Warehouses and small packing halls wrap pallets of every size wherever they happen to stand. A turntable has to be fed by truck, and wrapping by hand hurts backs. They need a self-propelled pallet stretch wrapper: a battery machine that drives round a standing load and winds film on it from foot to top. One person fetches it, sets the film's pull, starts it and walks away. Others walk past while it works. It mustn't crush a foot, and nothing may fall if a part breaks. With flat batteries, one person can push it away.

It is sold through packaging dealers at a middle price. The maker builds sheet-metal machinery. It can pay for only a few small moulds, and its press brake can't form deep, narrow channels.

| Need | Target or limit |
|---|---|
| Volume | 500 a year |
| Smallest load | half pallet, 800 × 600 mm |
| Film on the load | from 100 mm or less above the floor to 2,100 mm |
| Film reel | 500 mm wide, 76 mm core bore, 250 mm across, 20 kg |
| Film pull | adjustable, up to 150 N |
| Sideways push on the load | 120 N at most |
| Hand force when steering | 150 N |
| Wrapping speed | 35 m/min among people, 55 m/min on a fenced floor |
| Force on a person it runs into | 400 N at most |
| Supply | 24 V on board, 570 W installed; 2 h of wrapping; overnight charge from 100–240 V |
| Width at work; height | 1,400 mm; 3,000 mm |
| Mass without film | 400 kg at most |
| Lifted by | truck forks 120 × 40 mm |
| Floor | indoor concrete, steps to 10 mm |
| Safety standard | EN 415-6 |

**Design reasoning**

**What pulls on the machine**

The worst case is a full reel at the top with 150 N in the film. The middle of the film is then 2.06 m above the floor. Trailing 60 degrees aft, it tips the cart backward with 150 × sin 60° × 2.06 = 268 Nm. Starting at 0.25 m/s² adds about 60 Nm. The other cases are a hand pulling 150 N on the handle, and a collision with someone's leg.

**The mast goes behind the rear axle**

A mast between the axles would balance better. But the carriage would then stop on top of the body, about 600 mm up, and the pallet's foot would stay bare. So the mast stands at the tail and the carriage hangs behind it, where it can sink almost to the floor.

The price is a light nose. Steel plates 25 mm thick, about 50 kg in all, are bolted over the front wheels. They add 50 × 9.81 × 0.51 = 250 Nm. I estimate 423 Nm holding the nose down with a full reel, against 328 Nm, or 369 with the film straight aft. Without the plates it would lift. If snagged film still lifts it, two skids 15 mm off the floor catch the tail after about 3 degrees.

**Following the load without a steering motor**

A steering motor with distance sensors would need power, software and another safety case. Instead, the front wheels, tiller and a feeler arm share one welded head on an upright kingpin. A spring turns the head toward the load, and a 300 mm pneumatic wheel on the arm rolls along it. With 45 degrees of lock and a 535 mm wheelbase, the middle of the rear axle can turn on a 535 mm radius.

Straight ahead, the spring gives 25 Nm. With the cart parallel to the load, that is 25 / 0.337 = 74 N on it. The kingpin runs in two 6206 bearings, 68 mm between centres. A 500 N side force at the floor puts 500 × 292 / 68 = 2.1 kN on the lower one, well inside its rating of about 11 kN.

The tiller is a 42 × 2 steel tube. A 150 N sideways pull bends it with about 80 Nm at the top of its bracket, or 34 MPa. The bracket is three welded plates, since the brake can't bend so deep a U. Two springs raise the tiller when it is let go.

**Driving and stopping**

Film pull plus 2% rolling resistance on 320 kg is 150 + 63 = 213 N, or 31 Nm at wheels of 145 mm radius. A bought 400 W transaxle gives 1.47 × 35 × 0.85 = 44 Nm to both wheels and about 68 m/min. Its differential lets the wheels turn at different speeds at corners.

The 4 Nm motor brake gives 4 × 35 / 0.145 = 966 N at the tyres. I count on 2.6 m/s². With 8 mm to trip and 40 ms of delay, the cart stops in 120 mm from 40 m/min, but needs about 280 mm from 65.

A rigid bumper can't give way that far. So the nose carries a hoop of polyurethane foam on a 0.8 mm spring-steel band, with a switch strip under its skin. I estimate that it folds 147 mm at the deck's corners, under 350 N. The controller is therefore locked to 40 m/min; a service code frees 65 for fenced floors.

**Lifting the carriage**

Carriage and slide come to about 25 kg, and the reel to 20: 45 × 9.81 = 441 N. A screw with a 17 mm core and 5 mm lead would need 912 rpm for 76 mm/s, yet would whirl near 520 rpm over 2 m. An 08B chain has no such limit. A 150 W worm gearmotor gives 27 Nm, or 880 N at the 15-tooth sprocket, and holds the load at rest.

The mast is a welded box of 2.5 mm S235 sheet. Four polyamide rollers run in a track 63 mm deep inside it, and a 6 mm tongue reaches out through an 11 mm slot. The reel's overhang loads each pair of rollers with 196 × 233 / 280 = 163 N. Acetal guides take the side thrust.

The slide hangs on the tail of a catch. If the chain goes slack, a spring swings the catch's hardened dog into a rack of 30 mm pitch. A switch mat under the carriage guards feet.

**Braking the film**

Powered pre-stretch would save film. But traction and lift take 550 of the 570 W, and the motor brake and controls need more than the rest. A hand-set friction brake needs none.

150 N on an 80 mm rubber-covered roller is 6 Nm. The brake spring's highest force, about 246 N, presses the shoe on its 70 mm drum with 246 × 98 / (51 + 0.39 × 11) = 436 N, the drum's drag included. Friction of 0.39 then holds the film. Eight turns of a knob cover the range, and an eccentric lifts the shoe for threading.

**Shells and plates at 500 a year**

Most plates are laser-cut S235, bent where needed, welded in jigs and powder-coated. Most pins and spacers are turned. The large hood is vacuum-formed from 5 mm ABS on a cheap tool, so it has draft and rounded creases. Only the panel pod and brake cover are injection-moulded. The bumper is poured in a two-part mould.

**Supply, stop circuit and leads**

Two 12 V 75 Ah batteries sit low between the axles. Stop button, bumper strip, foot mat and brake-release switch feed a two-channel relay. One channel drops the contactor and both motor controllers; the other opens the brake coil's own lead.

Leads climb the front room of the mast, apart from the chain. The carriage's cable hangs outside in a loop long enough for the whole lift, and the tiller's runs down inside its tube.

**Building and reaching it**

The weldments are coated first. Transaxle, steering head, weights and bumper follow. The slide enters the mast from the top with its catch held open by a screw, and the chain is closed through a hand hole. The mast gets its electrics and cover before it is bolted down; carriage, charger and batteries follow. The hood comes off forward, after two screws in the rear wall and the tiller's three bolts. The mast's front cover then opens up the electrics.

**Check against the brief**

- Volume: the processes suit 500 a year; not costed.
- Half pallet: to be tested.
- Film height: met at the top; the limit switches stop the reel's edges at about 80 and 2,285 mm, 22 mm short of the buffers. At the foot that leaves 20 mm for neck-in, to be measured; more needs a lower switch.
- Reel: met; a 250 mm reel clears the nearest idler by 36 mm.
- Film pull: 150 N needs friction of 0.39; to be tested, else the spring must be stiffer.
- Push on the load: 74 N straight ahead, and less round corners, where the lever is longer. But a cart set parallel and too far off starts with its head turned in: about 100 N at 15 degrees. At 20 degrees it is 14 / 0.109 = 128 N, past the limit, and it climbs steeply toward 29, where the arm points square at the load and no softer spring helps. A second switch at the head must bar the start of a wrap beyond 15 degrees; for setting the cart, the arm needs a joint that yields under 120 N, to be tested.
- Hand force: the tube bears it with 34 of at least 235 MPa; the tiller's hinge and its plastic bushes are to be tested.
- Speed: met among people, with 40 m/min. On a fenced floor it runs at up to 65 along the sides, but slows to 50 at the corners, so 55 is missed there. The controller must hold it at corners too, after a tipping test at 0.92² / 0.535 = 1.6 m/s² sideways.
- Force on a person: to be tested. The margin at the deck's corners is only 27 mm, and above 40 m/min the bumper can't be relied on. So above 40 the cart must also stop, without the controller, when the fence's gate opens or its signal is lost, at the price of a fail-safe radio link.
- Supply: 24 V met; 570 W missed, since brake and controls draw 2 A: 550 + 48 = 598 W. A 120 W lift motor would save enough. At 30 A, both motors' rated load, a lead battery yields about 52 of its 75 Ah: 1.7 h. Wrapping draws about 21 × 31 / 44 + 8 × 441 / 880 + 2 = 21 A, or 2.5 h on paper; to be tested. The 10 A charger needs about 8 h.
- Width and height: met, 1,214 and 2,638 mm.
- Mass: estimated at 300 kg; to be weighed.
- Forks: met; the pockets are 142 × 55 mm inside. The carriage must be raised first.
- Steps: the skids keep 5 mm as the tail leaves a 10 mm step. To climb one from a standstill, the rear wheels need about 0.75 × 320 × 9.81 × 0.053 = 125 Nm, and the drive peaks at 90. So a standing start is missed: it needs a stronger drive, or the buyer's leave for a run-up, to be tested.
- EN 415-6: to be assessed.
- Feet: the pad gives 12 mm for the lift's 8 mm overrun; to be tested. The rear wheels are open at the side and need guards.
- Nothing falls: the catch answers a broken chain, to be drop-tested; a broken tongue would drop the carriage, so it needs a second support.
- Pushing away: 63 N, plus the transaxle's drag, to be measured.

I accept two weak spots: dead weight in the nose, and more film used than with pre-stretch. The mast's slot needs a cover: the slide passes 15 mm behind its 11 mm gap, where ISO 13857 asks for 100.

**Still to change**

The switch that bars a start, the gate signal and the faster corners aren't yet in the model that follows. The first holds up its release, as do the other changes named above; the gate and corners only speeds above 40 m/min.

design.py (build123d, millimetres) builds the pieces and their assembly, and ends with product, the parts list, where each made piece names the folder of its shop programs. Its other words: bodies: what moves as one, the first standing still; joins: how the copies of a body hold; joints: a tree, each at 0 in the pose drawn; stops: copies that meet at the end of a range; couples: gears, screws, belts and cables; followers: pushed along until they touch; rolls: how it runs on the floor; springs: their two ends; cables: drawn only; order: each copy with the way it comes from, and how far; show: about six seconds of the product at work; along: threaded on before the wire is fixed; carries: the load of its use; yearly: how many are made in a year; spec: the ratings, loads, sizes and flows of such a product; drives: what moves each axis; tools: tool points with their payload. Part 1 of 5:

FILE: design.py
"""Self-propelled pallet stretch wrapper with a friction-brake film carriage.

The cart drives toward -y; its left side, with the panel, is +x; y = 0 is the rear axle.
Plates are drawn in the frame of their weldment (chassis, steering head), round pieces about their own z.
"""

import math
from functools import cache

from build123d import *


# ---------------------------------------------------------------- main axes
REAR_WHEEL_D, REAR_WHEEL_W, REAR_WHEEL_X = 290, 78, 278
AXLE_Z = REAR_WHEEL_D / 2
KINGPIN_Y = -535
STEERED, STEER_LOCK = 31, 45  # turned toward the load as drawn; full lock each way, just before the feeler arm meets the body
FRONT_WHEEL_D, FRONT_WHEEL_W, FRONT_RIM_D, FRONT_HUB_X, HUB_W = 200, 50, 166, 80, 56
FRONT_AXLE_Z = FRONT_WHEEL_D / 2
TILLER_PIVOT, TILLER_SWING = (-104, 115), 50  # y, z on the steering head
FEELER_REACH, FEELER_AHEAD, FEELER_Z, FEELER_D, FEELER_W = 695, 29, 150, 300, 100
LIFT_DOWN, LIFT_UP = 700, 1050  # travel of the carriage from where it is drawn
EDGE_BREAK = 0.3  # on the cut edges that a hand meets, before coating

# ---------------------------------------------------------------- chassis
BODY_X, SKIRT_T, SKIRT_Y, SKIRT_RETURN = 355, 4, -395, 22
FLOOR_Z, FLOOR_T = 42, 4
FLOOR_TOP = FLOOR_Z + FLOOR_T
DECK_Z, DECK_T = 216, 20
DECK_TOP = DECK_Z + DECK_T
DECK_NOSE = [(0, -598), (205, -568), (300, -509), (BODY_X, SKIRT_Y)]
FRONT_WALL_Y, FRONT_WALL_T = -360, 15
CROSS_WALL_Y, CROSS_WALL_T = -171, 5
WELL_Y = CROSS_WALL_Y + CROSS_WALL_T  # the wheel wells begin here
INNER_WALL_X, INNER_WALL_T = 263, 4
REAR_Y, REAR_WALL_T = 262, 3
REAR_DECK_Y, REAR_DECK_T = 85, 10
REAR_DECK_TOP = DECK_Z + REAR_DECK_T
FORK_X, FORK_W, FORK_H, FORK_T = 167, 150, 59, 4  # pockets for a truck's forks
FORK_END, FORK_TOP = FRONT_WALL_Y + FRONT_WALL_T, FLOOR_TOP + FORK_H
FLOOR_OPENINGS, TRAY_T = [(-315, -200), (-115, 205)], 3  # from y to y; the tray lies between the pockets, under the batteries
FLOOR_HOLES = [(side * FORK_X, y) for side in (1, -1) for y in (-160, 235)]  # the floor is screwed to the router's table through them
SKID_T, SKID_L, SKID_Z = 10, 80, 15  # under the tail
SADDLE_X, SADDLE_T, SADDLE_BOLT_Y = 200, 12, 35
SADDLE_TOP = FORK_TOP + SADDLE_T
GUSSET_X, GUSSET_T, GUSSET_L, GUSSET_BOLT_AT = 260, 8, 32, (-378, 190)  # the bolt: y, z
WALL_BOLT_AT = (85, 78)  # in the front wall: x, z
BATTERY, BATTERY_Y = (260, 170, 215), -260  # 12 V 75 Ah block
BATTERY_TOP = FORK_TOP + BATTERY[2]
BATTERY_GAP, BATTERY_PAD = 4, (140, 20, 6)  # foam, squeezed by a third, takes up the blocks' tolerance
STRAP_BOLT_X, STRAP_T, STRAP_W = 315, 3, 40
CHARGER_AT, CHARGER, CHARGER_EARS = (-205, -394), (160, 90, 58), [(-90, -26), (-90, 26), (90, -26), (90, 26)]
FUSE_AT, EARTH_AT, DEVICE_PITCH = (-215, 150), (-245, 215), 60
ISOLATOR_AT, ISOLATOR_D, ISOLATOR_DEEP, FREEWHEEL_AT = (160, 440), 44, 40, (215, 380)  # battery isolator and the brake's hand release in the rear wall: x, z
INLET_AT = (-200, 330)  # mains inlet in the rear wall: x, z
LUG_AT = (250, 320)  # hood screws in the rear wall: x, z
WEIGHT_T, WEIGHT_LAYERS, WEIGHT_BOLTS = 25, 4, [(160, -515), (245, -480)]  # counterweights under the hood's nose
WEIGHT = [(61, -579, 6), (135, -571, 300), (212, -551, 150), (292, -499, 150), (322, -444, 6), (235, -444), (124, -471, 6), (124, -517, 20), (61, -517, 6)]
BRIDGE = [(0, -571, 900), (186, -555, 300), (283, -492, 100), (308, -450, 6)]
TOP_WEIGHT = [(0, -555, 900), (182, -537, 200), (262, -500, 100), (290, -456, 6)]

# ---------------------------------------------------------------- traction
TUBE_D, SHAFT_D, GEARCASE_D = 44, 25, 150  # transaxle
MOTOR_AT, MOTOR_D, MOTOR_X, MOTOR_L, MOTOR_BRAKE_L = (-100, 175), 100, 35, 170, 45
BRAKE_D, RELEASE_SWITCH, RELEASE_SWITCH_TURN = 84, (16, 28, 14), 45  # the switch on the brake's hand release, turned aft from the top
FOOT_T = 14
DISC_D, DISC_T = 276, 2
KEY_W, KEY_H, KEY_DEPTH = 8, 7, 4  # DIN 6885 A for a 25 shaft

# ---------------------------------------------------------------- bumper
BUMPER_R, BUMPER_CENTRE_Y, BUMPER_SPLAY, BUMPER_STRAIGHT = 290, -672, 12, 320
BUMPER_Z, BUMPER_H, BUMPER_W, BUMPER_EDGE, BUMPER_DRAFT, BUMPER_INNER_DRAFT = 40, 98, 66, 8, 3, 0.6
HOOP_Z, HOOP_T, HOOP_H = 88, 0.8, 80  # the spring band inside the foam, and the height of its middle
STRIP_INSET, STRIP_T, STRIP_H, STRIP_SLOT = 15, 6, 40, 50  # the switch strip under the bumper's skin
EAR_T, EAR_GRIP, CLAMP_T, CLAMP_SCREWS = 6, 70, 6, [(x, y) for x in (18, 52) for y in (-22, 22)]  # from the tail's end, from the band's middle
LEAD_AT = (310, 182)  # the strip's leads pass the front wall: x, z

# ---------------------------------------------------------------- steering head, in its own frame: kingpin on z, ahead is -y
KINGPIN_D, KINGPIN_SEAT, KINGPIN_FOOT = 40, 30, 76
HOUSING_H, HOUSING_D, HOUSING_FLANGE_D, HOUSING_FLANGE_T, HOUSING_PCD = 84, 76, 112, 10, 94
HOUSING_TOP = DECK_Z + HOUSING_H
LEVER_Z, LEVER_T, LEVER_W, LEVER_R, LEVER_SEAT, LEVER_FLATS = HOUSING_TOP + 4, 10, 40, 110, 24, 18
STOP_R, STOP_POST_D, STOP_SLEEVE_D, STOP_SLEEVE_L = 100, 25, 40, 30
SPRING_Z, SPRING_POST_D, SPRING_POST_NECK = 275, 16, 11
SPRING_HOLES = [(310, -400), (294, -386), (326, -386)]  # three spring settings
FAN_R, FAN_W, SENSOR_GAP = 130, 50, 4  # the lever's tip, which the corner counter sees
COUNTER_TURN, COUNTER_R, COUNTER_SCREWS_R, COUNTER_SHIFT = 38, 152, (64, 86), 7  # its bracket, turned from the centre line toward the inner lock
SENSOR_L, SENSOR_TAIL, SENSOR_HOLE = 52, 4, 12.3  # M12 proximity switch
HEAD_PLATE_Z, HEAD_PLATE_T = 203, 10
CHEEK_T = 6
CHEEK_X = KINGPIN_D / 2 + CHEEK_T
CHEEK = [(72, HEAD_PLATE_Z), (-100, HEAD_PLATE_Z), (-128, 150, 20), (-143, 82, 14), (-92, 42, 12), (-60, 42, 20), (28, 74, 14), (32, 130, 20), (72, 165, 12)]
FRONT_AXLE_D, JOURNAL_D = 25, 20
BAR_D, BAR_L, BAR_NECK, BAR_STUD, TILLER_SPRING_X = 12, 140, 9, 12, 58
TILLER_BAR, HEAD_BAR = (-134, 168), (56, 185)  # where the tiller springs hook: y, z
CHEEK_CABLE_AT = (36, 165)  # the tiller's leads pass the left cheek: y, z

# ---------------------------------------------------------------- tiller and feeler
TILLER_D, TILLER_WALL, TILLER_Y, TILLER_FOOT = 42, 2, -165, 190
TILLER_STRAIGHT, TILLER_BEND, TILLER_R, TILLER_END = 340, 62, 300, 285
TILLER_BOLTS_Z, TILLER_BOSS_D = (226, 268, 310), 14
BRACKET_T, BRACKET_X, BRACKET_Z = 5, 27.5, (175, 330)
BRACKET_HEEL = [(-116, 92), (-170, BRACKET_Z[0])]  # the edge that meets the lower stop
BRACKET_BACK, BRACKET_WAIST_Z = -135, 200  # its back edge from the waist up: at full lock it clears deck, lamp and hood while the tiller sinks into its buffer
PIVOT_D, PIVOT_BUSH_D = 12, 14
TILLER_BUFFER, TILLER_BUFFER_Z, BUFFER_LUG_T = (30, 30), 230, 10  # across, long; behind the tube
LOOP_D, LOOP_WALL, LOOP_START, LOOP_STUB, LOOP_FLARE, LOOP_R, LOOP_SPAN, LOOP_FROM_TIP = 20, 2, 12, 30, 42, 45, 195, 35
TILLER_CAP_L, TILLER_SPIGOT_L, TILLER_BUTTON_PITCH, GRIP_PILOT_L = 22, 16, 18, 16
ARM_D, ARM_WALL, ARM_ROOT, ARM_END, ARM_RISE_AT, ARM_SLOPE, ARM_R, ARM_TOP_Z = 38, 3, 180, 775, 325, 30, 80, 296
ARM_FLANGE_T, ARM_FLANGE_W, ARM_FLANGE_L = 6, 84, 85
ARM_Z = HEAD_PLATE_Z - ARM_FLANGE_T - ARM_D / 2
ARM_BOLTS = [(ARM_ROOT + 18, 31), (ARM_ROOT + 68, 31), (ARM_ROOT + 43, -31)]
STEERING_BUFFER, STEERING_BUFFER_R = (50, 35), 295  # across, long; under the deck, where the arm meets it at the inner lock
FEELER_RIM_D, FEELER_HEAD_L, FEELER_ROD_L, FEELER_BOSS_D, FEELER_BOSS_L = 150, 37, 230, 25.5, ARM_D + 4

# ---------------------------------------------------------------- mast and lift
MAST_X, MAST_T, MAST_FRONT, MAST_REAR, MAST_TOP, MAST_CORNER, MAST_SLOT = 112, 2.5, 44, 274, 2535, 9, 11
MAST_FOOT_T = 10
MAST_Z = REAR_DECK_TOP + MAST_FOOT_T
MAST_IN = MAST_X - MAST_T
FOOT_BOLTS = [(side * 140, y) for side in (-1, 1) for y in (110, 172, 234)]
COVER_T, COVER_Z, COVER_CROWN, COVER_SHOULDER, COVER_FLAT, COVER_LEG = 1.5, 400, 16, 27, 50, 78
COVER_SCREWS_Y, COVER_SCREWS_Z = 62, (450, 1150, 1850, 2480)  # on the left only the lowest, under the hood
BRACE_BOLTS_Y, BRACE_BOLT_Z = (92, 140), 671
PARTITION_Y, PARTITION_FLANGE = 206, 30  # its front face
PARTITION_BACK = PARTITION_Y + MAST_T
FOOT_HAND_HOLE, HAND_HOLE_D = (-25, 480), 90  # reaches the lower buffer, limit switch and sprocket
HAND_HOLES = [FOOT_HAND_HOLE, (0, 600), *[(0, 1500 + 150 * k) for k in range(6)]]  # to lead, close and grease the chain
TOP_PLATE_T = 8
CAP_H, CAP_WALL, CAP_DRAFT, CAP_EDGE, CAP_BEAD = 27, 3, 3, 14, (36, 2)
EYE_AT, CAP_SCREW_AT, BEACON_AT, BEACON_CABLE_Y = (55, 78), (-55, 150), (55, 212), 160
EYE_BOSS_D, EYE_NECK_D, EYE_SHANK = 30, 18, 13
CHAIN_Y, CHAIN_PITCH, CHAIN_TEETH, CHAIN_H, CHAIN_W, CHAIN_INNER = 227, 12.7, 15, 11.8, 11.3, 7.75  # ISO 606 08B-1, its width over the inner links
LINK_PIN_D, LINK_T, LINK_SPAN = 4.45, 1.6, 25.4  # ISO 606 08B-2 connecting link: pins, plates, room between its outer plates
CHAIN_R = CHAIN_PITCH / 2 / math.sin(math.pi / CHAIN_TEETH)
SPROCKET_Z, CHAIN_LINKS = 320, 354
TOP_SPROCKET_Z = SPROCKET_Z + (CHAIN_LINKS - CHAIN_TEETH) / 2 * CHAIN_PITCH
LIFT_SHAFT_D, LIFT_PLATE_T, SPROCKET_HOLE = 18, 8, 72
LIFT_BOLTS = [(x, SPROCKET_Z + dz) for x in (-52, 88) for dz in (-55, 55)]
TENSIONER_T, TENSIONER_TOP, TENSIONER_TRAVEL, DRAW_THREAD = 15, 41, (-3, 12), 21
TENSIONER_BOLTS = [(x, TOP_SPROCKET_Z + dz) for x in (-56, 56) for dz in (-20, 20)]
SLIDE_Y, SLIDE_T, SLIDE_X, SLIDE_Z, SLIDE_H = 251, 8, 80, 1100, 250
SLIDE_ENDS = {-1: SLIDE_Z, 1: SLIDE_Z + SLIDE_H}
TRACK = {-1: PARTITION_BACK, 1: MAST_REAR - MAST_T}  # the faces that the lower and the upper rollers run on
TRACK_Y = (TRACK[-1] + TRACK[1]) / 2
LUG_LAP, LUG_OUT, LUG_W = 35, 75, 38  # the lugs at the slide plate's corners: on the plate, beyond its end, deep
GUIDE_ROLLER_D, GUIDE_ROLLER_W, GUIDE_ROLLER_OUT = 60, 16, 15  # out: beyond the plate's end
STUD_D, STUD_L, STUD_COLLAR, STUD_RACE_D, STUD_THROW = 10, 21, 2.5, 24, 1.5  # the rollers' eccentric studs
GUIDE_H, GUIDE_PLAY, GUIDE_SHIM_T, GUIDE_SCREW_PITCH, GUIDE_SUNK = 25, 1, 1.5, 18, 2
GUIDE_T = MAST_IN - GUIDE_PLAY - GUIDE_SHIM_T - SLIDE_X
TONGUE_T, TONGUE_PLATE_T, TONGUE_D, TONGUE_BOLTS_X, TONGUE_BOLTS_Z = 6, 8, 30, 30, (1115, 1275)
CATCH_AT, CATCH_T, CATCH_SWING, CATCH_PIN_D, CATCH_HEAD_T = (59, 1235), 10, 19, 14, 2
CATCH_Y = CHAIN_Y + CHAIN_W / 2 + 2 * LINK_T + 0.15
DOG_OFFSET, DOG_D, DOG_L, DOG_CLEAR = (-9, -50), 12, 32, 3  # from the catch's pin: x, z; clear of the mast's flange
CATCH_SPRING_X, CATCH_SPRING_Y, CATCH_SPRING_SPAN, SPRING_PIN_D, SPRING_PIN_NECK = 13, CHAIN_Y + 1, 118, 6, 4
HOLD_X, HOLD_L = -12, 16  # the screw that holds the catch open until the chain is on
RACK_X, RACK_T, RACK_PITCH, RACK_TEETH, RACK_STRIPS, RACK_TOOTH = (61, 73, 79), 8, 30, 20, 3, (6, 16)  # tips, roots and back; a tooth's height at tip and root
BUFFER_X = 88
BUFFER_PLATE, BUFFER_PLATE_T = (24, 50), 6  # wide, high; backs the partition at each buffer
BUFFER_Z = (SLIDE_ENDS[-1] - LUG_OUT - LIFT_DOWN - STOP_SLEEVE_D / 2, SLIDE_ENDS[1] + LUG_OUT + LIFT_UP + STOP_SLEEVE_D / 2)
LIMIT_X, LIMIT_GAPS = -48, (2, SENSOR_GAP)  # lower, upper: the track's play widens the lower gap and narrows the upper
LIMITS_AT = [(LIMIT_X, SLIDE_ENDS[-1] - LIFT_DOWN + 22), (LIMIT_X, SLIDE_ENDS[1] + LIFT_UP - 22)]

# ---------------------------------------------------------------- electrics on the partition (x, z)
CONTACTOR_AT, CONTACTOR_EARS = (20, 760), [(-38, 0), (38, 0)]
MODULES_AT, MODULE_EARS = [(14, 880), (14, 1010)], [(-57, -38), (-57, 38), (57, -38), (57, 38)]
RAIL_AT, RAIL, RAIL_L, RAIL_SCREWS = (14, 1135), (35, 7.5), 128, [(-55, 0), (55, 0)]
RAIL_BREAKERS, BREAKER, RAIL_TERMINALS, TERMINALS = (-41, -23, -5), (17.5, 80, 62), 27, (45, 56, 45)
RELAY_AT, RELAY, RELAY_EARS = (5, 1395), (80, 62, 45), [(-47, 0), (47, 0)]
BOARD_AT, BOARD, BOARD_T, BOARD_INSET = (20, 1290), (120, 100), 1.6, 6
SOCKETS = {  # JST headers on the control board: x, y, series, pins. Two are alike only if their pin-out is; PH carries 5 V, XH and VH 24 V
    "tiller": (-46, -18, "XH", 5), "corner": (-46, 6, "XH", 3), "lower limit": (-46, 18, "XH", 3), "encoder": (-46, 30, "PH", 3),
    "supply": (-30, -42, "VH", 3), "contactor": (-10, -42, "VH", 4), "traction": (10, -42, "XH", 4), "lift": (30, -42, "XH", 4),
    "carriage": (-34, 42, "XH", 3), "upper limit": (-17, 42, "XH", 3), "siren": (0, 42, "XH", 2), "beacon": (35, 42, "XH", 2), "panel": (51, 14, "PH", 4), "safety": (51, -14, "XH", 6),
}  # fmt: skip
DUCT_AT, DUCT_L, DUCT_SCREWS = (-72, 1060), 680, [(0, -300), (0, 0), (0, 300)]
SIREN_AT, KEY_SWITCH_AT = (130, 1420), (130, 1220)  # in the right side: y, z
GLAND_AT = (130, 1500)  # the carriage's cable leaves the right side: y, z

# ---------------------------------------------------------------- panel pod, in its own frame: z out of the mast, y up
POD_AT, POD_WALL, POD_H, POD_TILT = (168, 1378), 2.5, 40, 5
POD_BASE, POD_FACE = (166, -238, 237, 72, 30), (150, -142, 228, 40, 22)  # width, bottom, top, lower and upper radius
POD_BOSSES = [(0, 208), (-58, 120), (0, -200)]
DISPLAY_V, DISPLAY_WINDOW = 122, (72, 55)  # 3.5 inch
KEYPAD_V, DIAL_V, BUTTONS_V, BUTTON_PITCH, STOP_V, BUTTON_HOLE = 61, 0, -61, 37, -110, 22.3  # IEC 60947-5-1 hole
LEGEND_T = 1
PANEL_BOARD, PANEL_BOARD_V = (90, 54), 52
PANEL_SOCKETS = {"display": (0, 21, "PH", 8), "keypad": (0, 9, "PH", 5), "link": (-27, -21, "PH", 4), "jog": (0, -21, "XH", 4), "buttons": (26, -21, "PH", 6)}  # JST headers, no two alike: x, y, series, pins
POD_CABLE_AT = (-45, -22)

# ---------------------------------------------------------------- film carriage
HEAD_X, HEAD_Y = (-62, 85), (330, 550)
BACK_Y, BACK_T, BACK_FLANGE = SLIDE_Y + SLIDE_T + TONGUE_D, 3, 45
BASE_Z, BASE_T = 740, 8
BASE_TOP = BASE_Z + BASE_T
DECKPLATE_Z, DECKPLATE_T, SHELF_T = 1304, 10, 8  # the plate that carries the brake
BRAKE_Z = DECKPLATE_Z + DECKPLATE_T
SHELF_BOLTS = [(-10, 308), (55, 308)]
ROLLER_Z, ROLLER_L = BASE_TOP + 6, 518
ROLLER_TOP = ROLLER_Z + ROLLER_L
ROLLER_AT, ROLLER_D, ROLLER_TUBE_D, ROLLER_TUBE_WALL, ROLLER_BORE, PLUG_L = (15, 468), 80, 70, 3, 65, 22
IDLERS_AT, IDLER_D, IDLER_WALL = [(66, 510), (-36, 510)], 40, 7
REEL_AT, REEL_D, REEL_W, CORE_D, REEL_Z = (240, 460), 228, 500, 76, BASE_TOP + 10
CENTRE_D, CENTRE_H, SPINDLE_D, SPINDLE_L, SPINDLE_NOSE = 74, 70, 25, 440, 2.5  # centring ends for a 76 core
NECK_D, NECK_H, NECK_PCD = 90, 16, 72  # bearing housing under the brake plate
DRUM_D, DRUM_Z, DRUM_H = 70, BRAKE_Z + 10, 22
SHOE_PIVOT, SHOE_Z, SHOE_T, SHOE_W, LINING_T, LINING_ARC, SHOE_LIFT = (66, 422), BRAKE_Z + 13, 15, 12, 4, 56, 1.3
BRAKE_ROD_X, BRAKE_ROD_Z, BRAKE_ROD_Y, BRAKE_ROD_L, BRAKE_POST_Y = -32, SHOE_Z + SHOE_T / 2, 360, 230, 490
BRAKE_SPRING_L, TENSION_TRAVEL = 36, 5
CAM_AT, CAM_D, CAM_THROW, CAM_LIFT, CAM_SHAFT_D = (48, 374), 20, 1.25, 1, 12
RELEASE_TURN, CAM_OVER = 180, 15  # the lever's travel, and how far the cam goes past its crown
CAM_BUSH_D, CAM_BUSH_H, CAM_H, CAM_PIN_D, CAM_STOP_D, CAM_STOP_R = 16, 10.5, 18, 4, 6, 16
WAVE_D, WAVE_T, WAVE_GAP = (12.5, 17.5), 0.2, 1.5  # the spring washer under the cam
BRAKE_COVER_H, BRAKE_COVER_WALL, OVAL_H, WELL_INSET = 52, 2.5, 7, 15
BRAKE_COVER_BLEND, WELL_BLEND = 1.5, 0.7  # in the brake cover's inside corners, and round the seats of its screws
KNOB_BOSS_W, KNOB_BOSS_L, KNOB_BOSS_H = 32, 10, 36  # the cover's boss round the tension screw
COVER_WELLS = [(x, y) for x in (HEAD_X[0] + WELL_INSET, HEAD_X[1] - WELL_INSET) for y in (HEAD_Y[0] + WELL_INSET, HEAD_Y[1] - WELL_INSET)]
BLANK_AT = (CAM_AT[0], 478)
RELEASE_Z = BRAKE_Z + BRAKE_COVER_H + OVAL_H + 4
EYE_Y, EYE_Z, EYE_SCREWS_Z = 308, 1372, (1205, 1275)
JUNCTION_BOX, GUARD_PAD_T, GUARD_T = (36, 56, 28), 18, 4

# ---------------------------------------------------------------- hood
HOOD_WALL, HOOD_DRAFT, HOOD_FILLET = 2.8, 3, 9
TRIM_PLAY = 0.1  # at the trimmed edges of formed shells
HOOD_LEDGE = (4, 7)  # the step above the lower band: in, up
FIN_FLANK, FIN_CREST, FIN_INNER_SLOPE = 60, 11, 42
HOOD_BLENDS = (3.5, 3.5, 8, 5, 5)  # how far each crease is rounded, from the belt to the crest
# Ribs of the left half, nose to tail: rim x, y; crest x, y, z; belt z; lean of the dome at the belt; slope at the fin's foot; fall of the flank
HOOD_RIBS = [
    (0, -597, 0, -378, 513, 334, 24, 22, 22),
    (105, -590, 44, -377, 512, 336, 24, 22, 22),
    (205, -567, 85, -371, 512, 343, 22, 21, 21),
    (292, -516, 121, -353, 514, 351, 19, 19, 19),
    (342, -434, 145, -314, 521, 358, 16, 17, 17),
    (363, -322, 155, -252, 535, 362, 14, 17, 18),
    (370, -200, 157, -170, 555, 365, 12, 17, 24),
    (371, -75, 157, -68, 577, 367, 10, 16, 34),
    (369, 45, 157, 45, 597, 369, 8, 15, 46),
    (352, 160, 155, 160, 609, 371, 8, 16, 56),
    (292, REAR_Y, 148, REAR_Y, 613, 372, 8, 24, 62),
    (256, 300, 144, 300, 613, 372, 8, 28, 62),
]
CHANNEL = [(-380, 496), (-150, 547), (290, 596)]  # floor between the fins: y, z
CHANNEL_W, CHANNEL_NOSE_Y = 296, -370
BAND_X, BAND_DRAFT = 368.5, 1
ARCH_Y, ARCH_Z, ARCH_R = 30, 155, 126
NOTCH_W, NOTCH_Y, NOTCH_R = 2 * MAST_X + 15, COVER_CROWN - 5, 20
SCOOP_KEEL, SCOOP_FLANKS, SCOOP_END = [(226, -230, 527), (238, 105, 521)], (48, 12), 42  # slopes of its inner and outer flank and of its end
VENT = [(208, 126, 5), (240, 103, 5), (282, 126, 5)]  # in the scoop's end, seen from above: x, y, radius
LAMP, LAMP_T = [(80, 318, 5), (258, 316, 22), (296, 274, 4), (236, 272, 60), (70, 291, 5)], 3  # seen from the front: x, z, radius


# ================================================================ helpers
UP, DOWN, LEFT, RIGHT, BACK, AHEAD = (0, 0, 1), (0, 0, -1), (1, 0, 0), (-1, 0, 0), (0, 1, 0), (0, -1, 0)
SIDES = (1, -1)
ON, UNDER = (Align.CENTER, Align.CENTER, Align.MIN), (Align.CENTER, Align.CENTER, Align.MAX)
PITCH = {3: 0.5, 4: 0.7, 5: 0.8, 6: 1, 8: 1.25, 10: 1.5, 12: 1.75, 16: 2}
CLEAR = {3: 3.4, 4: 4.5, 5: 5.5, 6: 6.6, 8: 9, 10: 11, 12: 13.5, 16: 17.5}


def sin(degrees):
    return math.sin(math.radians(degrees))


def cos(degrees):
    return math.cos(math.radians(degrees))


def tan(degrees):
    return math.tan(math.radians(degrees))


def polar(centre, r, degrees):
    return centre[0] + r * cos(degrees), centre[1] + r * sin(degrees)


def moved(spots, by):
    return [(a + by[0], b + by[1]) for a, b in spots]


def corners(size, inset):
    return [(a * (size[0] / 2 - inset), b * (size[1] / 2 - inset)) for a in SIDES for b in SIDES]


def level(z):
    """Sketch plane at a height: x, y; extrudes upward."""
    return Plane.XY.offset(z)


def across(y):
    """Sketch plane across the cart: x, z; extrudes ahead."""
    return Plane.XZ.offset(-y)


def along(x):
    """Sketch plane along the cart: y, z; extrudes to the left."""
    return Plane.YZ.offset(x)


def toward(point, way, x_dir=None):
    """A place at the point, with its z turned that way."""
    return Location(Plane(origin=point, x_dir=x_dir, z_dir=way))


def outline(points, plane=Plane.XY):
    """A face from its corners (a, b) or (a, b, radius)."""
    spots = [Vector(*p[:2]) for p in points]
    runs = []
    for k, p in enumerate(spots):
        if len(points[k]) < 3:
            runs.append([p])
            continue
        a, b = (spots[k - 1] - p).normalized(), (spots[(k + 1) % len(spots)] - p).normalized()
        half, r = a.get_angle(b) / 2, points[k][2]
        runs.append([p + a * (r / tan(half)), p + (a + b).normalized() * (r / sin(half) - r), p + b * (r / tan(half))])
    edges = []
    for run, after in zip(runs, runs[1:] + runs[:1]):
        edges += [Edge.make_three_point_arc(*run)] if len(run) > 1 else []
        edges += [Edge.make_line(run[-1], after[0])] if (run[-1] - after[0]).length > 1e-6 else []
    face = Face(Wire(edges))
    return plane * (face if face.normal_at().Z > 0 else -face)


def rectangle(a0, a1, b0, b1, r=0, plane=Plane.XY):
    return outline([(a, b, r) if r else (a, b) for a, b in ((a0, b0), (a1, b0), (a1, b1), (a0, b1))], plane)


def bent(points, t, r, plane=Plane.XY):
    """The section of a sheet t thick that lies left of the points, bent with inside radius r."""
    spots = [Vector(*p) for p in points]
    ways = [(b - a).normalized() for a, b in zip(spots, spots[1:])]
    lefts = [Vector(-w.Y, w.X) for w in ways]
    near, far = [points[0]], [tuple(spots[0] + lefts[0] * t)[:2]]
    for p, w0, w1, n0, n1 in zip(spots[1:], ways, ways[1:], lefts, lefts[1:]):
        turns_left, q = w0.cross(w1).Z > 0, p + (n0 + n1) * (t / (1 + n0.dot(n1)))
        near.append((p.X, p.Y, r + t * turns_left))
        far.append((q.X, q.Y, r + t * (not turns_left)))
    return outline([*near, points[-1], tuple(spots[-1] + lefts[-1] * t)[:2], *far[::-1]], plane)


def half_section(points):
    """Half the section of a round piece, from its corners (diameter, z) or (diameter, z, chamfer)."""
    spots, out = [Vector(p[0] / 2, p[1]) for p in points], []
    for k, p in enumerate(spots):
        ends = (spots[k - 1], spots[(k + 1) % len(spots)]) if len(points[k]) > 2 else ()
        out += [p + (q - p).normalized() * points[k][2] for q in ends] or [p]
    return outline([(p.X, p.Y) for p in out], Plane.XZ)


def drill(plane, spots, d, depth=MAST_TOP + 100):
    """Holes square to the plane, right through or to a depth."""
    with Locations(plane), Locations(*spots):
        Hole(d / 2, depth)


def tap(place, size, depth):
    """A blind tapped hole under a place, its core drilled three pitches deeper."""
    core, deep = size - PITCH[size], depth + 3 * PITCH[size]
    section = half_section([(0, 0), (size, 0), (size, -depth), (core, -depth), (core, -deep), (0, -deep - core / 2 / tan(59))])
    add(place * Solid.revolve(section, 360, Axis.Z), mode=Mode.SUBTRACT)


def countersink(place, size, sunk=0):
    """The seat of an ISO 10642 head."""
    head = 2.24 * size + 2 * sunk
    with Locations(place):
        Cone(size / 2, head / 2, (head - size) / 2, align=UNDER, mode=Mode.SUBTRACT)


def tube_path(start, heading, side, moves):
    """The centre line of a tube bent in one plane: lengths, and bends as (degrees, radius), positive toward side."""
    at, way, axis, edges = Vector(start), Vector(heading), Axis((0, 0, 0), Vector(heading).cross(Vector(side))), []
    for move in moves:
        if isinstance(move, tuple):
            angle, r = move
            end = at + way.rotate(axis, angle / 2) * (2 * r * sin(abs(angle) / 2))
            edges.append(Edge.make_tangent_arc(at, way, end))
            way = way.rotate(axis, angle)
        else:
            end = at + way * move
            edges.append(Edge.make_line(at, end))
        at = end
    return Wire(edges)


def tube_section(path, d, wall):
    plane = Plane(path @ 0, z_dir=path % 0)
    return Face(Wire.make_circle(d / 2, plane), [Wire.make_circle(d / 2 - wall, plane)])


@cache
def ring(outer, bore, length):
    """A plain sleeve standing on z = 0."""
    with BuildPart() as part:
        Cylinder(outer / 2, length, align=ON)
        Hole(bore / 2)
    return part.part


@cache
def spacer(outer, bore, length, edge=0.3):
    """A sleeve with chamfered edges."""
    with BuildPart() as part:
        revolve(half_section([(bore, 0, edge), (outer, 0, edge), (outer, length, edge), (bore, length, edge)]), Axis.Z)
    return part.part


def block(x0, x1, y0, y1, z0, z1, r=0, mode=Mode.ADD):
    extrude(rectangle(x0, x1, y0, y1, r, level(z0)), z1 - z0, mode=mode)


def barrel(point, way, d, length, mode=Mode.ADD):
    with Locations(toward(point, way)):
        Cylinder(d / 2, length, align=ON, mode=mode)


# ================================================================ standard parts
STANDARD = {
    "Axle bolt": "ISO4762 M10x25", "Disc screw": "ISO7380 M10x20", "Strap bolt": "ISO4762 M8x16", "Charger screw": "ISO4762 M5x12",
    "Deck screw": "ISO4762 M4x12", "Isolator screw": "ISO7045 M4x8", "Earth screw": "ISO4762 M5x8", "Inlet screw": "ISO7045 M3x6", "Hood screw": "ISO7380 M6x12", "Hood insert": "INSERT M6x12",
    "Bumper screw": "ISO7380 M6x12", "Gusset bolt": "ISO4017 M8x60", "Wall bolt": "ISO4017 M8x12", "Wall washer": "ISO7089 M8",
    "Housing bolt": "ISO4762 M8x25", "Kingpin washer": "ISO7089 M16", "Kingpin nut": "ISO7040 M16", "Post nut": "ISO7040 M10", "Sensor screw": "ISO4762 M5x12",
    "Weight bolt": "ISO4762 M10x170", "Weight washer": "ISO7089 M10",
    "Cap bolt": "ISO4017 M8x20", "Arm bolt": "ISO4762 M8x16", "Feeler rod": f"ROD M16x{FEELER_ROD_L}", "Feeler nut": "ISO4032 M16", "Lock nut": "ISO4035 M16",
    "Pivot washer": "ISO7089 M10", "Pivot nut": "ISO7040 M10", "Bar washer": "ISO7089 M8", "Bar nut": "ISO7040 M8", "Tiller bolt": "ISO4017 M8x20", "Grip screw": "TAPPING 4.2x13",
    "Foot bolt": "ISO4762 M10x20", "Cover screw": "TAPPING 4.2x13", "Brace bolt": "ISO4017 M8x20", "Brace washer": "ISO7089 M8", "Brace nut": "ISO7040 M8",
    "Lift bolt": "ISO4762 M8x16", "Sprocket screw": "ISO4026 M6x8", "Tensioner screw": "ISO4762 M6x25", "Tensioner washer": "ISO7089 M6", "Tensioner nut": "CLINCH M6",
    "Draw bolt": "ISO4017 M8x30", "Stub clip": "DIN6799 10", "Buffer screw": "ISO4762 M8x25",
    "Guide screw": "ISO10642 M5x35", "Guide nut": "ISO7040 M10", "Hold screw": f"ISO4026 M6x{HOLD_L}", "Catch clip": "DIN6799 12", "Cam pin": "ISO2338 4x30", "Cam stop": "ISO2338 6x30",
    "Gear screw": "ISO7045 M4x8", "Rail screw": "ISO7045 M4x6", "Gear nut": "CLINCH M4", "Standoff": "STANDOFF M3x8", "Board screw": "ISO7045 M3x6", "Pod screw": "TAPPING 4.2x13",
    "Cap screw": "ISO7380 M8x40", "Cap washer": "ISO7089 M8", "Cable gland": "GLAND M16",
    "Tongue bolt": "ISO4762 M8x12", "Shelf bolt": "ISO4762 M8x18", "Pin screw": "ISO4762 M6x18", "Roller screw": "ISO4017 M8x20", "Neck screw": "ISO4762 M6x25",
    "Spindle screw": "ISO10642 M10x35", "Shoe clip": "DIN6799 8", "Cam clip": "DIN6799 10", "Brake rod": f"ROD M8x{BRAKE_ROD_L}", "Brake nut": "ISO4032 M8",
    "Lever screw": "ISO4026 M6x8", "Brake cover screw": "ISO4762 M4x12", "Photocell screw": "ISO7380 M5x12", "Bracket nut": "CLINCH M5",
}  # fmt: skip
HEXAGON = {6: (10, 4, 5.2), 8: (13, 5.3, 6.8), 10: (16, 6.4, 8.4), 16: (24, 10, 14.8)}  # across flats, head, nut
SOCKET = {3: 2.5, 4: 3, 5: 4, 6: 5, 8: 6, 10: 8}
CAP_HEAD = {4: 7, 5: 8.5, 6: 10, 8: 13, 10: 16}
PAN_HEAD = {3: (5.6, 2.4), 4: (8, 3.1), 4.2: (8, 3.5)}
WASHER = {6: (6.4, 12, 1.6), 8: (8.4, 16, 1.6), 10: (10.5, 20, 2), 16: (17, 30, 3)}
BEARINGS = {"6001": (12, 28, 8), "6004": (20, 42, 12), "6005": (25, 47, 12), "6201": (12, 32, 10), "6204": (20, 47, 14), "6206": (30, 62, 16)}
SEATED = 0.02  # a bearing's seat is this much under its outer ring (N7)
CLIP = {8: (16, 1), 10: (20, 1.2), 12: (23, 1.3)}
CLINCH = {4: (5.4, 7.9, 2), 5: (6.4, 8.7, 2), 6: (8.7, 11, 4)}  # hole, body, height


def hexagon(flats, z, height, mode=Mode.ADD):
    extrude(outline([polar((0, 0), flats / 2 / cos(30), 60 * k) for k in range(6)], level(z)), height, mode=mode)


@cache
def screw(kind, d, length):
    shank = [(0, -length), (d, -length, 0.1 * d)]
    with BuildPart() as part:
        if kind == "ISO4762":
            revolve(half_section([*shank, (d, 0), (CAP_HEAD[d], 0), (CAP_HEAD[d], d, 0.1 * d), (0, d)]), Axis.Z)
            hexagon(SOCKET[d], d / 2, d, Mode.SUBTRACT)
        elif kind == "ISO4017":
            revolve(half_section([*shank, (d, 0), (0, 0)]), Axis.Z)
            hexagon(HEXAGON[d][0], 0, HEXAGON[d][1])
        elif kind == "ISO7380":
            head = 9.5 if d == 5 else 1.75 * d
            revolve(half_section([*shank, (d, 0), (head, 0), (head, 0.1 * d), (0.8 * head, 0.35 * d), (0.42 * head, 0.55 * d), (0, 0.55 * d)]), Axis.Z)
            hexagon(SOCKET[d] - 1.5, 0.15 * d, d, Mode.SUBTRACT)
        elif kind == "ISO10642":
            revolve(half_section([*shank, (d, -0.62 * d), (2.24 * d, 0), (0, 0)]), Axis.Z)
            hexagon(SOCKET[d] - 1, -0.4 * d, d, Mode.SUBTRACT)
        elif kind in ("ISO7045", "TAPPING"):
            head, high = PAN_HEAD[d]
            tip = [(0, -length), (0.2 * d, -length), (d, 0.8 * d - length)] if kind == "TAPPING" else shank
            revolve(half_section([*tip, (d, 0), (head, 0), (head, 0.45 * high), (0.6 * head, high), (0, high)]), Axis.Z)
            for w, h in ((0.25, 0.05), (0.05, 0.25)):
                block(-w * head, w * head, -h * head, h * head, high / 2, high, mode=Mode.SUBTRACT)
        else:  # set screw, threaded rod
            revolve(half_section([*shank, (d, 0), (0, 0)]), Axis.Z)
            if kind == "ISO4026":
                hexagon(d / 2, -d / 2, d, Mode.SUBTRACT)
    return part.part


@cache
def nut(flats, d, height, collar=0):
    with BuildPart() as part:
        hexagon(flats, 0, height)
        if collar:
            barrel((0, 0, height), UP, 0.9 * flats, collar)
        Hole(d / 2)
    return part.part


@cache
def dowel(d, length):
    with BuildPart() as part:
        revolve(half_section([(0, 0), (d, 0, 0.1 * d), (d, length, 0.1 * d), (0, length)]), Axis.Z)
    return part.part


@cache
def standard(name):
    """The standard part that goes by this name."""
    kind, size = STANDARD[name].split()
    d, length = (*map(float, size.lstrip("M").split("x")), 0)[:2]
    if kind in ("ISO4032", "ISO4035", "ISO7040"):
        return nut(HEXAGON[d][0], d, d / 2 if kind == "ISO4035" else HEXAGON[d][2], 0.3 * d * (kind == "ISO7040"))
    if kind == "ISO7089":
        return ring(WASHER[d][1], WASHER[d][0], WASHER[d][2])
    if kind == "STANDOFF":
        return ring(4.2, d, length)
    if kind == "ISO2338":
        return dowel(d, length)
    if kind not in ("DIN6799", "CLINCH", "INSERT", "GLAND"):
        return screw(kind, d, length)
    with BuildPart() as part:
        if kind == "DIN6799":
            add(ring(CLIP[d][0], d, CLIP[d][1]))
            block(0, d + 1, -0.43 * d, 0.43 * d, 0, 2, mode=Mode.SUBTRACT)
        elif kind == "CLINCH":
            hole, body, high = CLINCH[d]
            revolve(half_section([(d, -0.9), (hole, -0.9), (hole, 0), (body, 0), (body, high), (d, high)]), Axis.Z)
        elif kind == "INSERT":
            revolve(half_section([(d, -length), (d + 1, -length), (d + 1, 0), (d, 0)]), Axis.Z)
        else:
            revolve(half_section([(8, -8), (d, -8), (d, 0), (15.2, 0), (15.2, 5.5), (21.2, 5.5), (21.2, 25, 3), (8, 25)]), Axis.Z)
            hexagon(19, 0, 3.5)
            Hole(4.1)
    return part.part


def bearing_seat(number, tight=SEATED):
    """Diameter and depth."""
    return BEARINGS[number][1] - tight, BEARINGS[number][2]


def inner_ring(number):
    d, outside, w = BEARINGS[number]
    return spacer(d + 0.32 * (outside - d), d, w, 0.5)


def outer_ring(number):
    """With its balls and seals."""
    d, outside, w = BEARINGS[number]
    return spacer(outside, d + 0.32 * (outside - d) + 0.6, w, 0.5)


@cache
def key(w, h, length):
    """DIN 6885 A parallel key: long along z, high along x from x = 0."""
    with BuildPart() as part:
        extrude(rectangle(-w / 2, w / 2, -length / 2, length / 2, w / 2, along(0)), h)
    return part.part


def keyseat(shaft_d, w, depth, z, length):
    """Cuts the seat of that key into a shaft on z."""
    extrude(rectangle(-w / 2, w / 2, z - length / 2, z + length / 2, w / 2, along(shaft_d / 2 - depth)), shaft_d, mode=Mode.SUBTRACT)


@cache
def flanged_bush(bore, d, length, flange_d, flange_t):
    """Plain bearing: the shank stands on z = 0, the flange lies under it."""
    with BuildPart() as part:
        revolve(half_section([(bore, -flange_t), (flange_d, -flange_t), (flange_d, 0), (d, 0), (d, length, 0.4), (bore, length)]), Axis.Z)
    return part.part


# Coil springs: wire, outside diameter, active coils, free length, ends. Each is drawn as a tube of its fitted length.
# A tension spring is measured inside its hooks, which bear on the far side of their grooves.
SPRINGS = {
    "Steering spring": (4.5, 42, 34, 224, "hooks"),  # 60 N at the inner lock, 230 N straight ahead, 420 N at the outer lock: 990 MPa in the hooks, 510 in the coils
    "Tiller spring": (3.6, 22, 44, 192, "hooks"),  # 49 N upright, 278 N right down: 680 MPa in the hooks, 360 in the coils; the two lift with 14.6 Nm against 12.4 of weight
    "Catch spring": (1.6, 14, 35, 79, "hooks"),  # 43 N with the catch open, 28 N closed
    "Brake spring": (2.8, 20, 5.5, 42, "closed"),
}


def coil(name, fitted):
    wire, outer = SPRINGS[name][:2]
    return ring(outer, outer - 2 * wire, fitted)


# ================================================================ hood
def rib_runs(row):
    """One rib as runs of points: band, ledge, dome, flank, crest, inner flank."""
    rim_x, rim_y, crest_x, crest_y, crest_z, belt_z, lean, slope, fall = row
    rim, inward = Vector(rim_x, rim_y), Vector(crest_x - rim_x, crest_y - rim_y)
    span, way = inward.length, inward.normalized()

    def at(s, z):
        return rim + way * s + Vector(0, 0, z)

    belt = (belt_z - DECK_TOP) * tan(HOOD_DRAFT)
    start, foot = at(belt + HOOD_LEDGE[0], belt_z + HOOD_LEDGE[1]), at(span - FIN_FLANK, crest_z - fall)
    pull = 0.36 * min((foot - start).length, 1.6 * (span - FIN_FLANK))
    poles = [start, start + (way * sin(lean) + Vector(0, 0, cos(lean))) * pull, foot - (way * cos(slope) + Vector(0, 0, sin(slope))) * pull, foot]
    dome = [poles[0] * (1 - t) ** 3 + poles[1] * 3 * t * (1 - t) ** 2 + poles[2] * 3 * t * t * (1 - t) + poles[3] * t**3 for t in (k / 8 for k in range(9))]
    drop = 14 + 0.25 * fall
    crest = [at(span, crest_z), at(span + FIN_CREST, crest_z), at(span + FIN_CREST + drop / tan(FIN_INNER_SLOPE), crest_z - drop)]
    return [[at(-20 * tan(HOOD_DRAFT), DECK_TOP - 20), at(belt, belt_z)], [at(belt, belt_z), start], dome, [foot, crest[0]], crest[:2], crest[1:]]


def rib_section(before, runs, after, inset):
    """The runs of a rib, set in by inset measured square to the skin, and closed underneath."""
    normal_of_rib = (runs[-1][-1] - runs[0][0]).cross(Vector(UP)).normalized()
    shifts = []
    for run, a, b in zip(runs, before, after):
        shifts.append([])
        for k in range(len(run)):
            way = (run[min(k + 1, len(run) - 1)] - run[max(k - 1, 0)]).normalized()
            inward = way.cross(normal_of_rib)
            shifts[-1].append((inward, inset / abs(way.cross(b[k] - a[k]).normalized().dot(inward))))
    points = [[p + n * d for p, (n, d) in zip(run, shift)] for run, shift in zip(runs, shifts)]
    for k in range(len(runs) - 1):  # mitre the creases
        (n1, d1), (n2, d2) = shifts[k][-1], shifts[k + 1][0]
        points[k][-1] = points[k + 1][0] = runs[k][-1] + (n1 + n2) * ((d1 + d2) / 2 / (1 + n1.dot(n2)))
    blends = []
    for k, reach in enumerate(HOOD_BLENDS):  # and round them
        corner = points[k][-1]
        a, b = (points[k][-2] - corner).normalized(), (points[k + 1][1] - corner).normalized()
        reach -= inset * a.cross(b).dot(normal_of_rib) / (1 - a.dot(b))
        points[k][-1], points[k + 1][0] = corner + a * reach, corner + b * reach
        blends.append([corner + (a * (1 - t) ** 2 + b * t * t) * reach for t in (0, 0.25, 0.5, 0.75, 1)])
    first, last = points[0][0], points[-1][-1]
    heel = Vector(last.X, last.Y, first.Z)
    return [*points, *blends, [last, heel], [heel, first]]


@cache
def hood_flanks(inset):
    """The hood from its rim to the crest of its fins: each run is lofted through splines that go round the nose."""
    right = [(-row[0], row[1], -row[2], *row[3:]) for row in HOOD_RIBS[:0:-1]]
    ribs = [rib_runs(row) for row in right + HOOD_RIBS]
    sections = [rib_section(ribs[max(k - 1, 0)], rib, ribs[min(k + 1, len(ribs) - 1)], inset) for k, rib in enumerate(ribs)]
    skin, tail = [], HOOD_RIBS[-1][1]
    for runs in zip(*sections):
        rails = [Wire([Edge.make_spline(list(points), parameters=list(range(len(ribs))))]) for points in zip(*runs)]
        skin += Shell.make_loft(rails, ruled=len(rails) == 2).faces()
    ends = Wire.combine([edge for face in skin for edge in face.edges() if abs(edge.center().Y - tail) < 0.01], 1e-4)
    return Solid(Shell([*skin, *map(Face, ends)]))


def scoop(inset):
    """The V that is sunk into the left shoulder."""
    tip, end = (Vector(p) for p in SCOOP_KEEL)
    inner, outer = (Vector(side * cos(slope), sin(slope)) for side, slope in zip((-1, 1), SCOOP_FLANKS))
    root = -(inner + outer) * (inset / inner.cross(outer).length)
    section = outline([(p.X, p.Y) for p in (root, root + outer * 130, root + inner * 130)], Plane(tip, x_dir=LEFT, z_dir=AHEAD))
    with BuildPart() as part:
        extrude(section, 450, dir=end - tip)
        split(bisect_by=Plane(end, z_dir=(0, -sin(SCOOP_END), cos(SCOOP_END))).offset(-inset))
        fillet(part.edges().sort_by(lambda edge: edge.distance_to(end))[:3], 1.5 * HOOD_FILLET + inset)
    return part.part


def creases(shape):
    """The sharp edges on top of the hood."""
    sides = {}
    for face in shape.faces():
        for edge in face.edges():
            middle = edge @ 0.5
            if middle.Z > CHANNEL[0][1] - 20 and middle.Y < REAR_Y:
                sides.setdefault(edge, []).append(face.normal_at(middle))
    return [edge for edge, (a, b) in sides.items() if a.get_angle(b) > 3]


@cache
def hood_body(inset=0):
    """The untrimmed hood as a solid; set in by its wall, the room inside it."""
    with BuildPart() as floor:
        with BuildSketch(Plane.YZ):
            with BuildLine():
                top = ThreePointArc(*[(y, z - inset) for y, z in CHANNEL])
                Polyline(top @ 1, (CHANNEL[2][0], DECK_TOP - 10), (CHANNEL[0][0], DECK_TOP - 10), top @ 0)
            make_face()
        extrude(amount=CHANNEL_W, both=True)
        block(-CHANNEL_W / 2, CHANNEL_W / 2, CHANNEL_NOSE_Y, 500, 0, 700, 75, Mode.INTERSECT)
    with BuildPart() as part:
        add(hood_flanks(inset))
        add(floor.part)
        block(-400, 400, -700, REAR_Y + 24, 0, 700, mode=Mode.INTERSECT)
        fillet(creases(part.part), HOOD_FILLET + inset)
        add([scoop(inset), scoop(inset).mirror(Plane.YZ)], mode=Mode.SUBTRACT)
        fillet([edge for edge in creases(part.part) if edge.center().Y < SCOOP_KEEL[1][1] + 90], HOOD_FILLET - inset)
        for side in SIDES:  # a flat on the band, which the hood lies on while its arches are routed
            split(bisect_by=Plane((side * BAND_X, 0, DECK_TOP), z_dir=(-side, 0, -tan(BAND_DRAFT))).offset(inset))
    return part.part


def vents():
    """They let the batteries' gas and the motors' heat out."""
    return [outline([(side * x, y, r) for x, y, r in VENT], level(CHANNEL[0][1])) for side in SIDES]

@cache
def make_hood():
    with BuildPart() as part:
        add(hood_body())
        block(-400, 400, -700, REAR_Y - TRIM_PLAY, DECK_TOP + TRIM_PLAY, 700, mode=Mode.INTERSECT)
        add(hood_body(HOOD_WALL), mode=Mode.SUBTRACT)
        block(-NOTCH_W / 2, NOTCH_W / 2, NOTCH_Y, 400, 500, 700, NOTCH_R, Mode.SUBTRACT)
        drill(Plane.YZ, [(ARCH_Y, ARCH_Z)], 2 * ARCH_R)
        extrude(vents(), 200, dir=UP, mode=Mode.SUBTRACT)
    return part.part


@cache
def make_left_lamp():
    """Dark lens on the nose of the hood: an ornament, with no light behind it."""
    with BuildPart() as part:
        extrude(outline(LAMP, across(-480)), 140)
        add(hood_flanks(-LAMP_T), mode=Mode.INTERSECT)
        add(hood_flanks(0), mode=Mode.SUBTRACT)
    return part.part


def mirrored(shape):
    with BuildPart() as part:
        add(shape)
        mirror(about=Plane.YZ, mode=Mode.REPLACE)
    return part.part


def make_right_lamp():
    return mirrored(make_left_lamp())


@cache
def make_left_lug():
    """Glued into the hood's tail for the screw in the rear wall"""
    x, z = LUG_AT
    with BuildPart() as part:
        block(x - 12, x + 90, REAR_Y - 18, REAR_Y, z - 18, z + 18)
        add(hood_flanks(HOOD_WALL), mode=Mode.INTERSECT)
        drill(Plane.XZ, [LUG_AT], 7)
    return part.part


def make_right_lug():
    return mirrored(make_left_lug())


# ================================================================ chassis
INSIDE_X = BODY_X - SKIRT_T
INNER_X = INNER_WALL_X + INNER_WALL_T
KINGPIN = (0, KINGPIN_Y)
HOUSING_BOLTS = [polar(KINGPIN, HOUSING_PCD / 2, 30 + 90 * k) for k in range(4)]
LEADS = [(side * LEAD_AT[0], LEAD_AT[1]) for side in SIDES]
WALL_BOLTS = [(side * WALL_BOLT_AT[0], WALL_BOLT_AT[1]) for side in SIDES]
STRAP_BOLTS = [(side * STRAP_BOLT_X, BATTERY_Y) for side in SIDES]
COUNTER = Pos(*KINGPIN) * Rot(0, 0, -COUNTER_TURN)
SENSOR_SCREWS = [polar(KINGPIN, r, 90 - COUNTER_TURN) for r in COUNTER_SCREWS_R]
DEVICE_EARS = [(0, side * DEVICE_PITCH / 2) for side in SIDES]
DECK_SCREWS, ISOLATOR_SCREWS = moved(DEVICE_EARS, FUSE_AT), moved(DEVICE_EARS, ISOLATOR_AT)
INLET_SCREWS = moved([(-20, 0), (20, 0)], INLET_AT)
DECK_CABLE_AT = (0, -376)  # the tiller's cable rises through the deck
DECK_LEADS = [(x, FRONT_WALL_Y + FRONT_WALL_T + 12) for x, _ in LEADS]
WEIGHT_SCREWS = [(side * x, y) for side in SIDES for x, y in WEIGHT_BOLTS]
BRIDGE_Z = DECK_TOP + WEIGHT_LAYERS * WEIGHT_T
WEIGHTS_TOP = BRIDGE_Z + 2 * WEIGHT_T
STOP_OFFSET = (LEVER_W + STOP_SLEEVE_D) / 2
STOPS_AT = [(side * (STOP_R * sin(STEER_LOCK) + STOP_OFFSET * cos(STEER_LOCK)), KINGPIN_Y + STOP_R * cos(STEER_LOCK) - STOP_OFFSET * sin(STEER_LOCK)) for side in SIDES]


def both_sides(points):
    """The left half of an outline, followed by its mirror image."""
    return [*points, *[(-p[0], *p[1:]) for p in points[::-1] if p[0]]]


def make_floor():
    with BuildPart() as part:
        extrude(outline(both_sides([(INSIDE_X, FRONT_WALL_Y), (INSIDE_X, WELL_Y), (INNER_X, WELL_Y), (INNER_X, REAR_Y)]), level(FLOOR_Z)), FLOOR_T)
        for y0, y1 in FLOOR_OPENINGS:
            block(-70, 70, y0, y1, FLOOR_Z, FLOOR_TOP, 30, Mode.SUBTRACT)  # drain under the tray; cooling air and oil plug of the transaxle
            for side in SIDES:  # dirt falls out of the fork pockets
                block(side * FORK_X - 55, side * FORK_X + 55, y0, y1, FLOOR_Z, FLOOR_TOP, 20, Mode.SUBTRACT)
        drill(Plane.XY, FLOOR_HOLES, CLEAR[6])
    return part.part


def make_front_wall():
    with BuildPart() as part:
        block(-INSIDE_X, INSIDE_X, FRONT_WALL_Y, FRONT_WALL_Y + FRONT_WALL_T, FLOOR_TOP, DECK_Z)
        drill(Plane.XZ, LEADS, 20)
        drill(Plane.XZ, WALL_BOLTS, 8)
    return part.part


def make_cross_wall():
    with BuildPart() as part:
        block(-INSIDE_X, INSIDE_X, CROSS_WALL_Y, WELL_Y, FLOOR_TOP, DECK_Z)
        for side in SIDES:  # it straddles the fork pockets
            half = FORK_W / 2 + 0.2
            extrude(rectangle(side * FORK_X - half, side * FORK_X + half, 0, FORK_TOP + 0.2, 2 * FORK_T, across(WELL_Y)), CROSS_WALL_T, mode=Mode.SUBTRACT)
    return part.part


def make_inner_wall():
    slot = TUBE_D / 2 + 2
    with BuildPart() as part:
        extrude(outline([(WELL_Y, FLOOR_TOP), (REAR_Y, FLOOR_TOP), (REAR_Y, DECK_Z), (slot, DECK_Z, 5), (slot, AXLE_Z - slot, slot), (-slot, AXLE_Z - slot, slot), (-slot, DECK_Z, 5), (WELL_Y, DECK_Z)], along(0)), INNER_WALL_T)
    return part.part


def make_skirt():
    with BuildPart() as part:
        extrude(bent([(BODY_X - SKIRT_RETURN, SKIRT_Y), (BODY_X, SKIRT_Y), (BODY_X, WELL_Y + 14)], SKIRT_T, SKIRT_T), (DECK_Z - FLOOR_Z) / 2, both=True)
    return part.part


def make_gusset():
    with BuildPart() as part:
        extrude(outline([(FRONT_WALL_Y, FLOOR_TOP), (FRONT_WALL_Y, DECK_Z), (FRONT_WALL_Y - GUSSET_L, DECK_Z), (FRONT_WALL_Y - GUSSET_L, FLOOR_TOP, 12)], along(0)), GUSSET_T / 2, both=True)
        drill(Plane.YZ, [GUSSET_BOLT_AT], 8)
    return part.part


def make_fork_pocket():
    """Runs from the rear wall through the cross wall to the front wall, 607 deep and 190 past the centre of mass; the batteries stand on its front end."""
    with BuildPart() as part:
        extrude(bent([(FORK_W / 2, 0), (FORK_W / 2, FORK_H), (-FORK_W / 2, FORK_H), (-FORK_W / 2, 0)], FORK_T, FORK_T, across(REAR_Y)), REAR_Y - FORK_END)
    return part.part


def make_battery_tray():
    """Welded between front wall and cross wall, level with the roofs of the fork pockets."""
    half = FORK_X - FORK_W / 2
    with BuildPart() as part:
        block(-half, half, FORK_END, CROSS_WALL_Y, FORK_TOP - TRAY_T, FORK_TOP, 6)
    return part.part


def make_skid():
    """Should snagged film lift the nose, the tail lands on the two skids after 3 degrees; the cart would balance at 10."""
    with BuildPart() as part:
        extrude(outline([(REAR_Y, FLOOR_Z), (REAR_Y - SKID_L, FLOOR_Z), (REAR_Y - SKID_L / 2, SKID_Z, 30), (REAR_Y, SKID_Z, 10)], along(0)), SKID_T / 2, both=True)
    return part.part


def make_saddle():
    with BuildPart() as part:
        block(-22, 22, -55, 55, -SADDLE_T, 0, 6)
        drill(Plane.XY, [(0, side * SADDLE_BOLT_Y) for side in SIDES], 10)
    return part.part


def make_front_deck():
    """Carries the kingpin, the steering's stops and spring, the charger and the counterweights."""
    tip, corner, bulge, side = DECK_NOSE
    opening = BATTERY[0] + BATTERY_GAP
    with BuildPart() as part:
        with BuildSketch(level(DECK_Z)):
            with BuildLine():
                ThreePointArc((-corner[0], corner[1]), tip, corner)
                for s in SIDES:
                    ThreePointArc(*[(s * x, y) for x, y in (corner, bulge, side)])
                Polyline(side, (BODY_X, WELL_Y), (-BODY_X, WELL_Y), (-side[0], side[1]))
            make_face()
        extrude(amount=DECK_T)
        block(-opening, opening, BATTERY_Y - BATTERY[1] / 2 - 2, 0, DECK_Z, DECK_TOP, 10, Mode.SUBTRACT)
        drill(Plane.XY, [KINGPIN], HOUSING_D + 0.5)
        drill(Plane.XY, [DECK_CABLE_AT, *DECK_LEADS], 20)
        drill(Plane.XY, STOPS_AT, STOP_POST_D + 0.3)
        drill(Plane.XY, SPRING_HOLES + WEIGHT_SCREWS, 10)
        drill(Plane.XY, HOUSING_BOLTS + STRAP_BOLTS, 8)
        drill(Plane.XY, moved(CHARGER_EARS, CHARGER_AT), 5)
    return part.part


def make_nose_weight():
    """The mast and the reel stand behind the rear axle: the weights keep the steered wheels down against them and against the film's pull."""
    with BuildPart() as part:
        extrude(outline(WEIGHT), WEIGHT_T / 2, both=True)
        drill(Plane.XY, WEIGHT_BOLTS, CLEAR[10])
    return part.part


def make_weight_bridge():
    """Lies across both stacks, over the steering's lever."""
    with BuildPart() as part:
        extrude(outline(both_sides(BRIDGE), level(BRIDGE_Z)), WEIGHT_T)
        drill(Plane.XY, WEIGHT_SCREWS, CLEAR[10])
        drill(Plane.XY, [KINGPIN], 35)  # for a socket on the kingpin's nut
    return part.part


def make_top_weight():
    """Welded on the bridge, under the same bolts; the corner counter is screwed to it."""
    with BuildPart() as part:
        extrude(outline(both_sides(TOP_WEIGHT), level(WEIGHTS_TOP - WEIGHT_T)), WEIGHT_T)
        block(-17.5, 17.5, KINGPIN_Y - 40, KINGPIN_Y + 17.5, BRIDGE_Z, WEIGHTS_TOP, 17.5, Mode.SUBTRACT)  # for the same socket
        drill(Plane.XY, WEIGHT_SCREWS, CLEAR[10])
        for spot in SENSOR_SCREWS:
            tap(Pos(*spot, WEIGHTS_TOP), 5, 12)
    return part.part


def make_rear_deck():
    with BuildPart() as part:
        block(-INNER_X, INNER_X, REAR_DECK_Y, REAR_Y, DECK_Z, REAR_DECK_TOP)
        block(-80, 80, REAR_DECK_Y + 35, PARTITION_Y - 16, DECK_Z, REAR_DECK_TOP, 20, Mode.SUBTRACT)  # under the mast's front room
        drill(Plane.XY, FOOT_BOLTS, 10)
        drill(Plane.XY, DECK_SCREWS, 4)
        drill(Plane.XY, [EARTH_AT], 5)
    return part.part
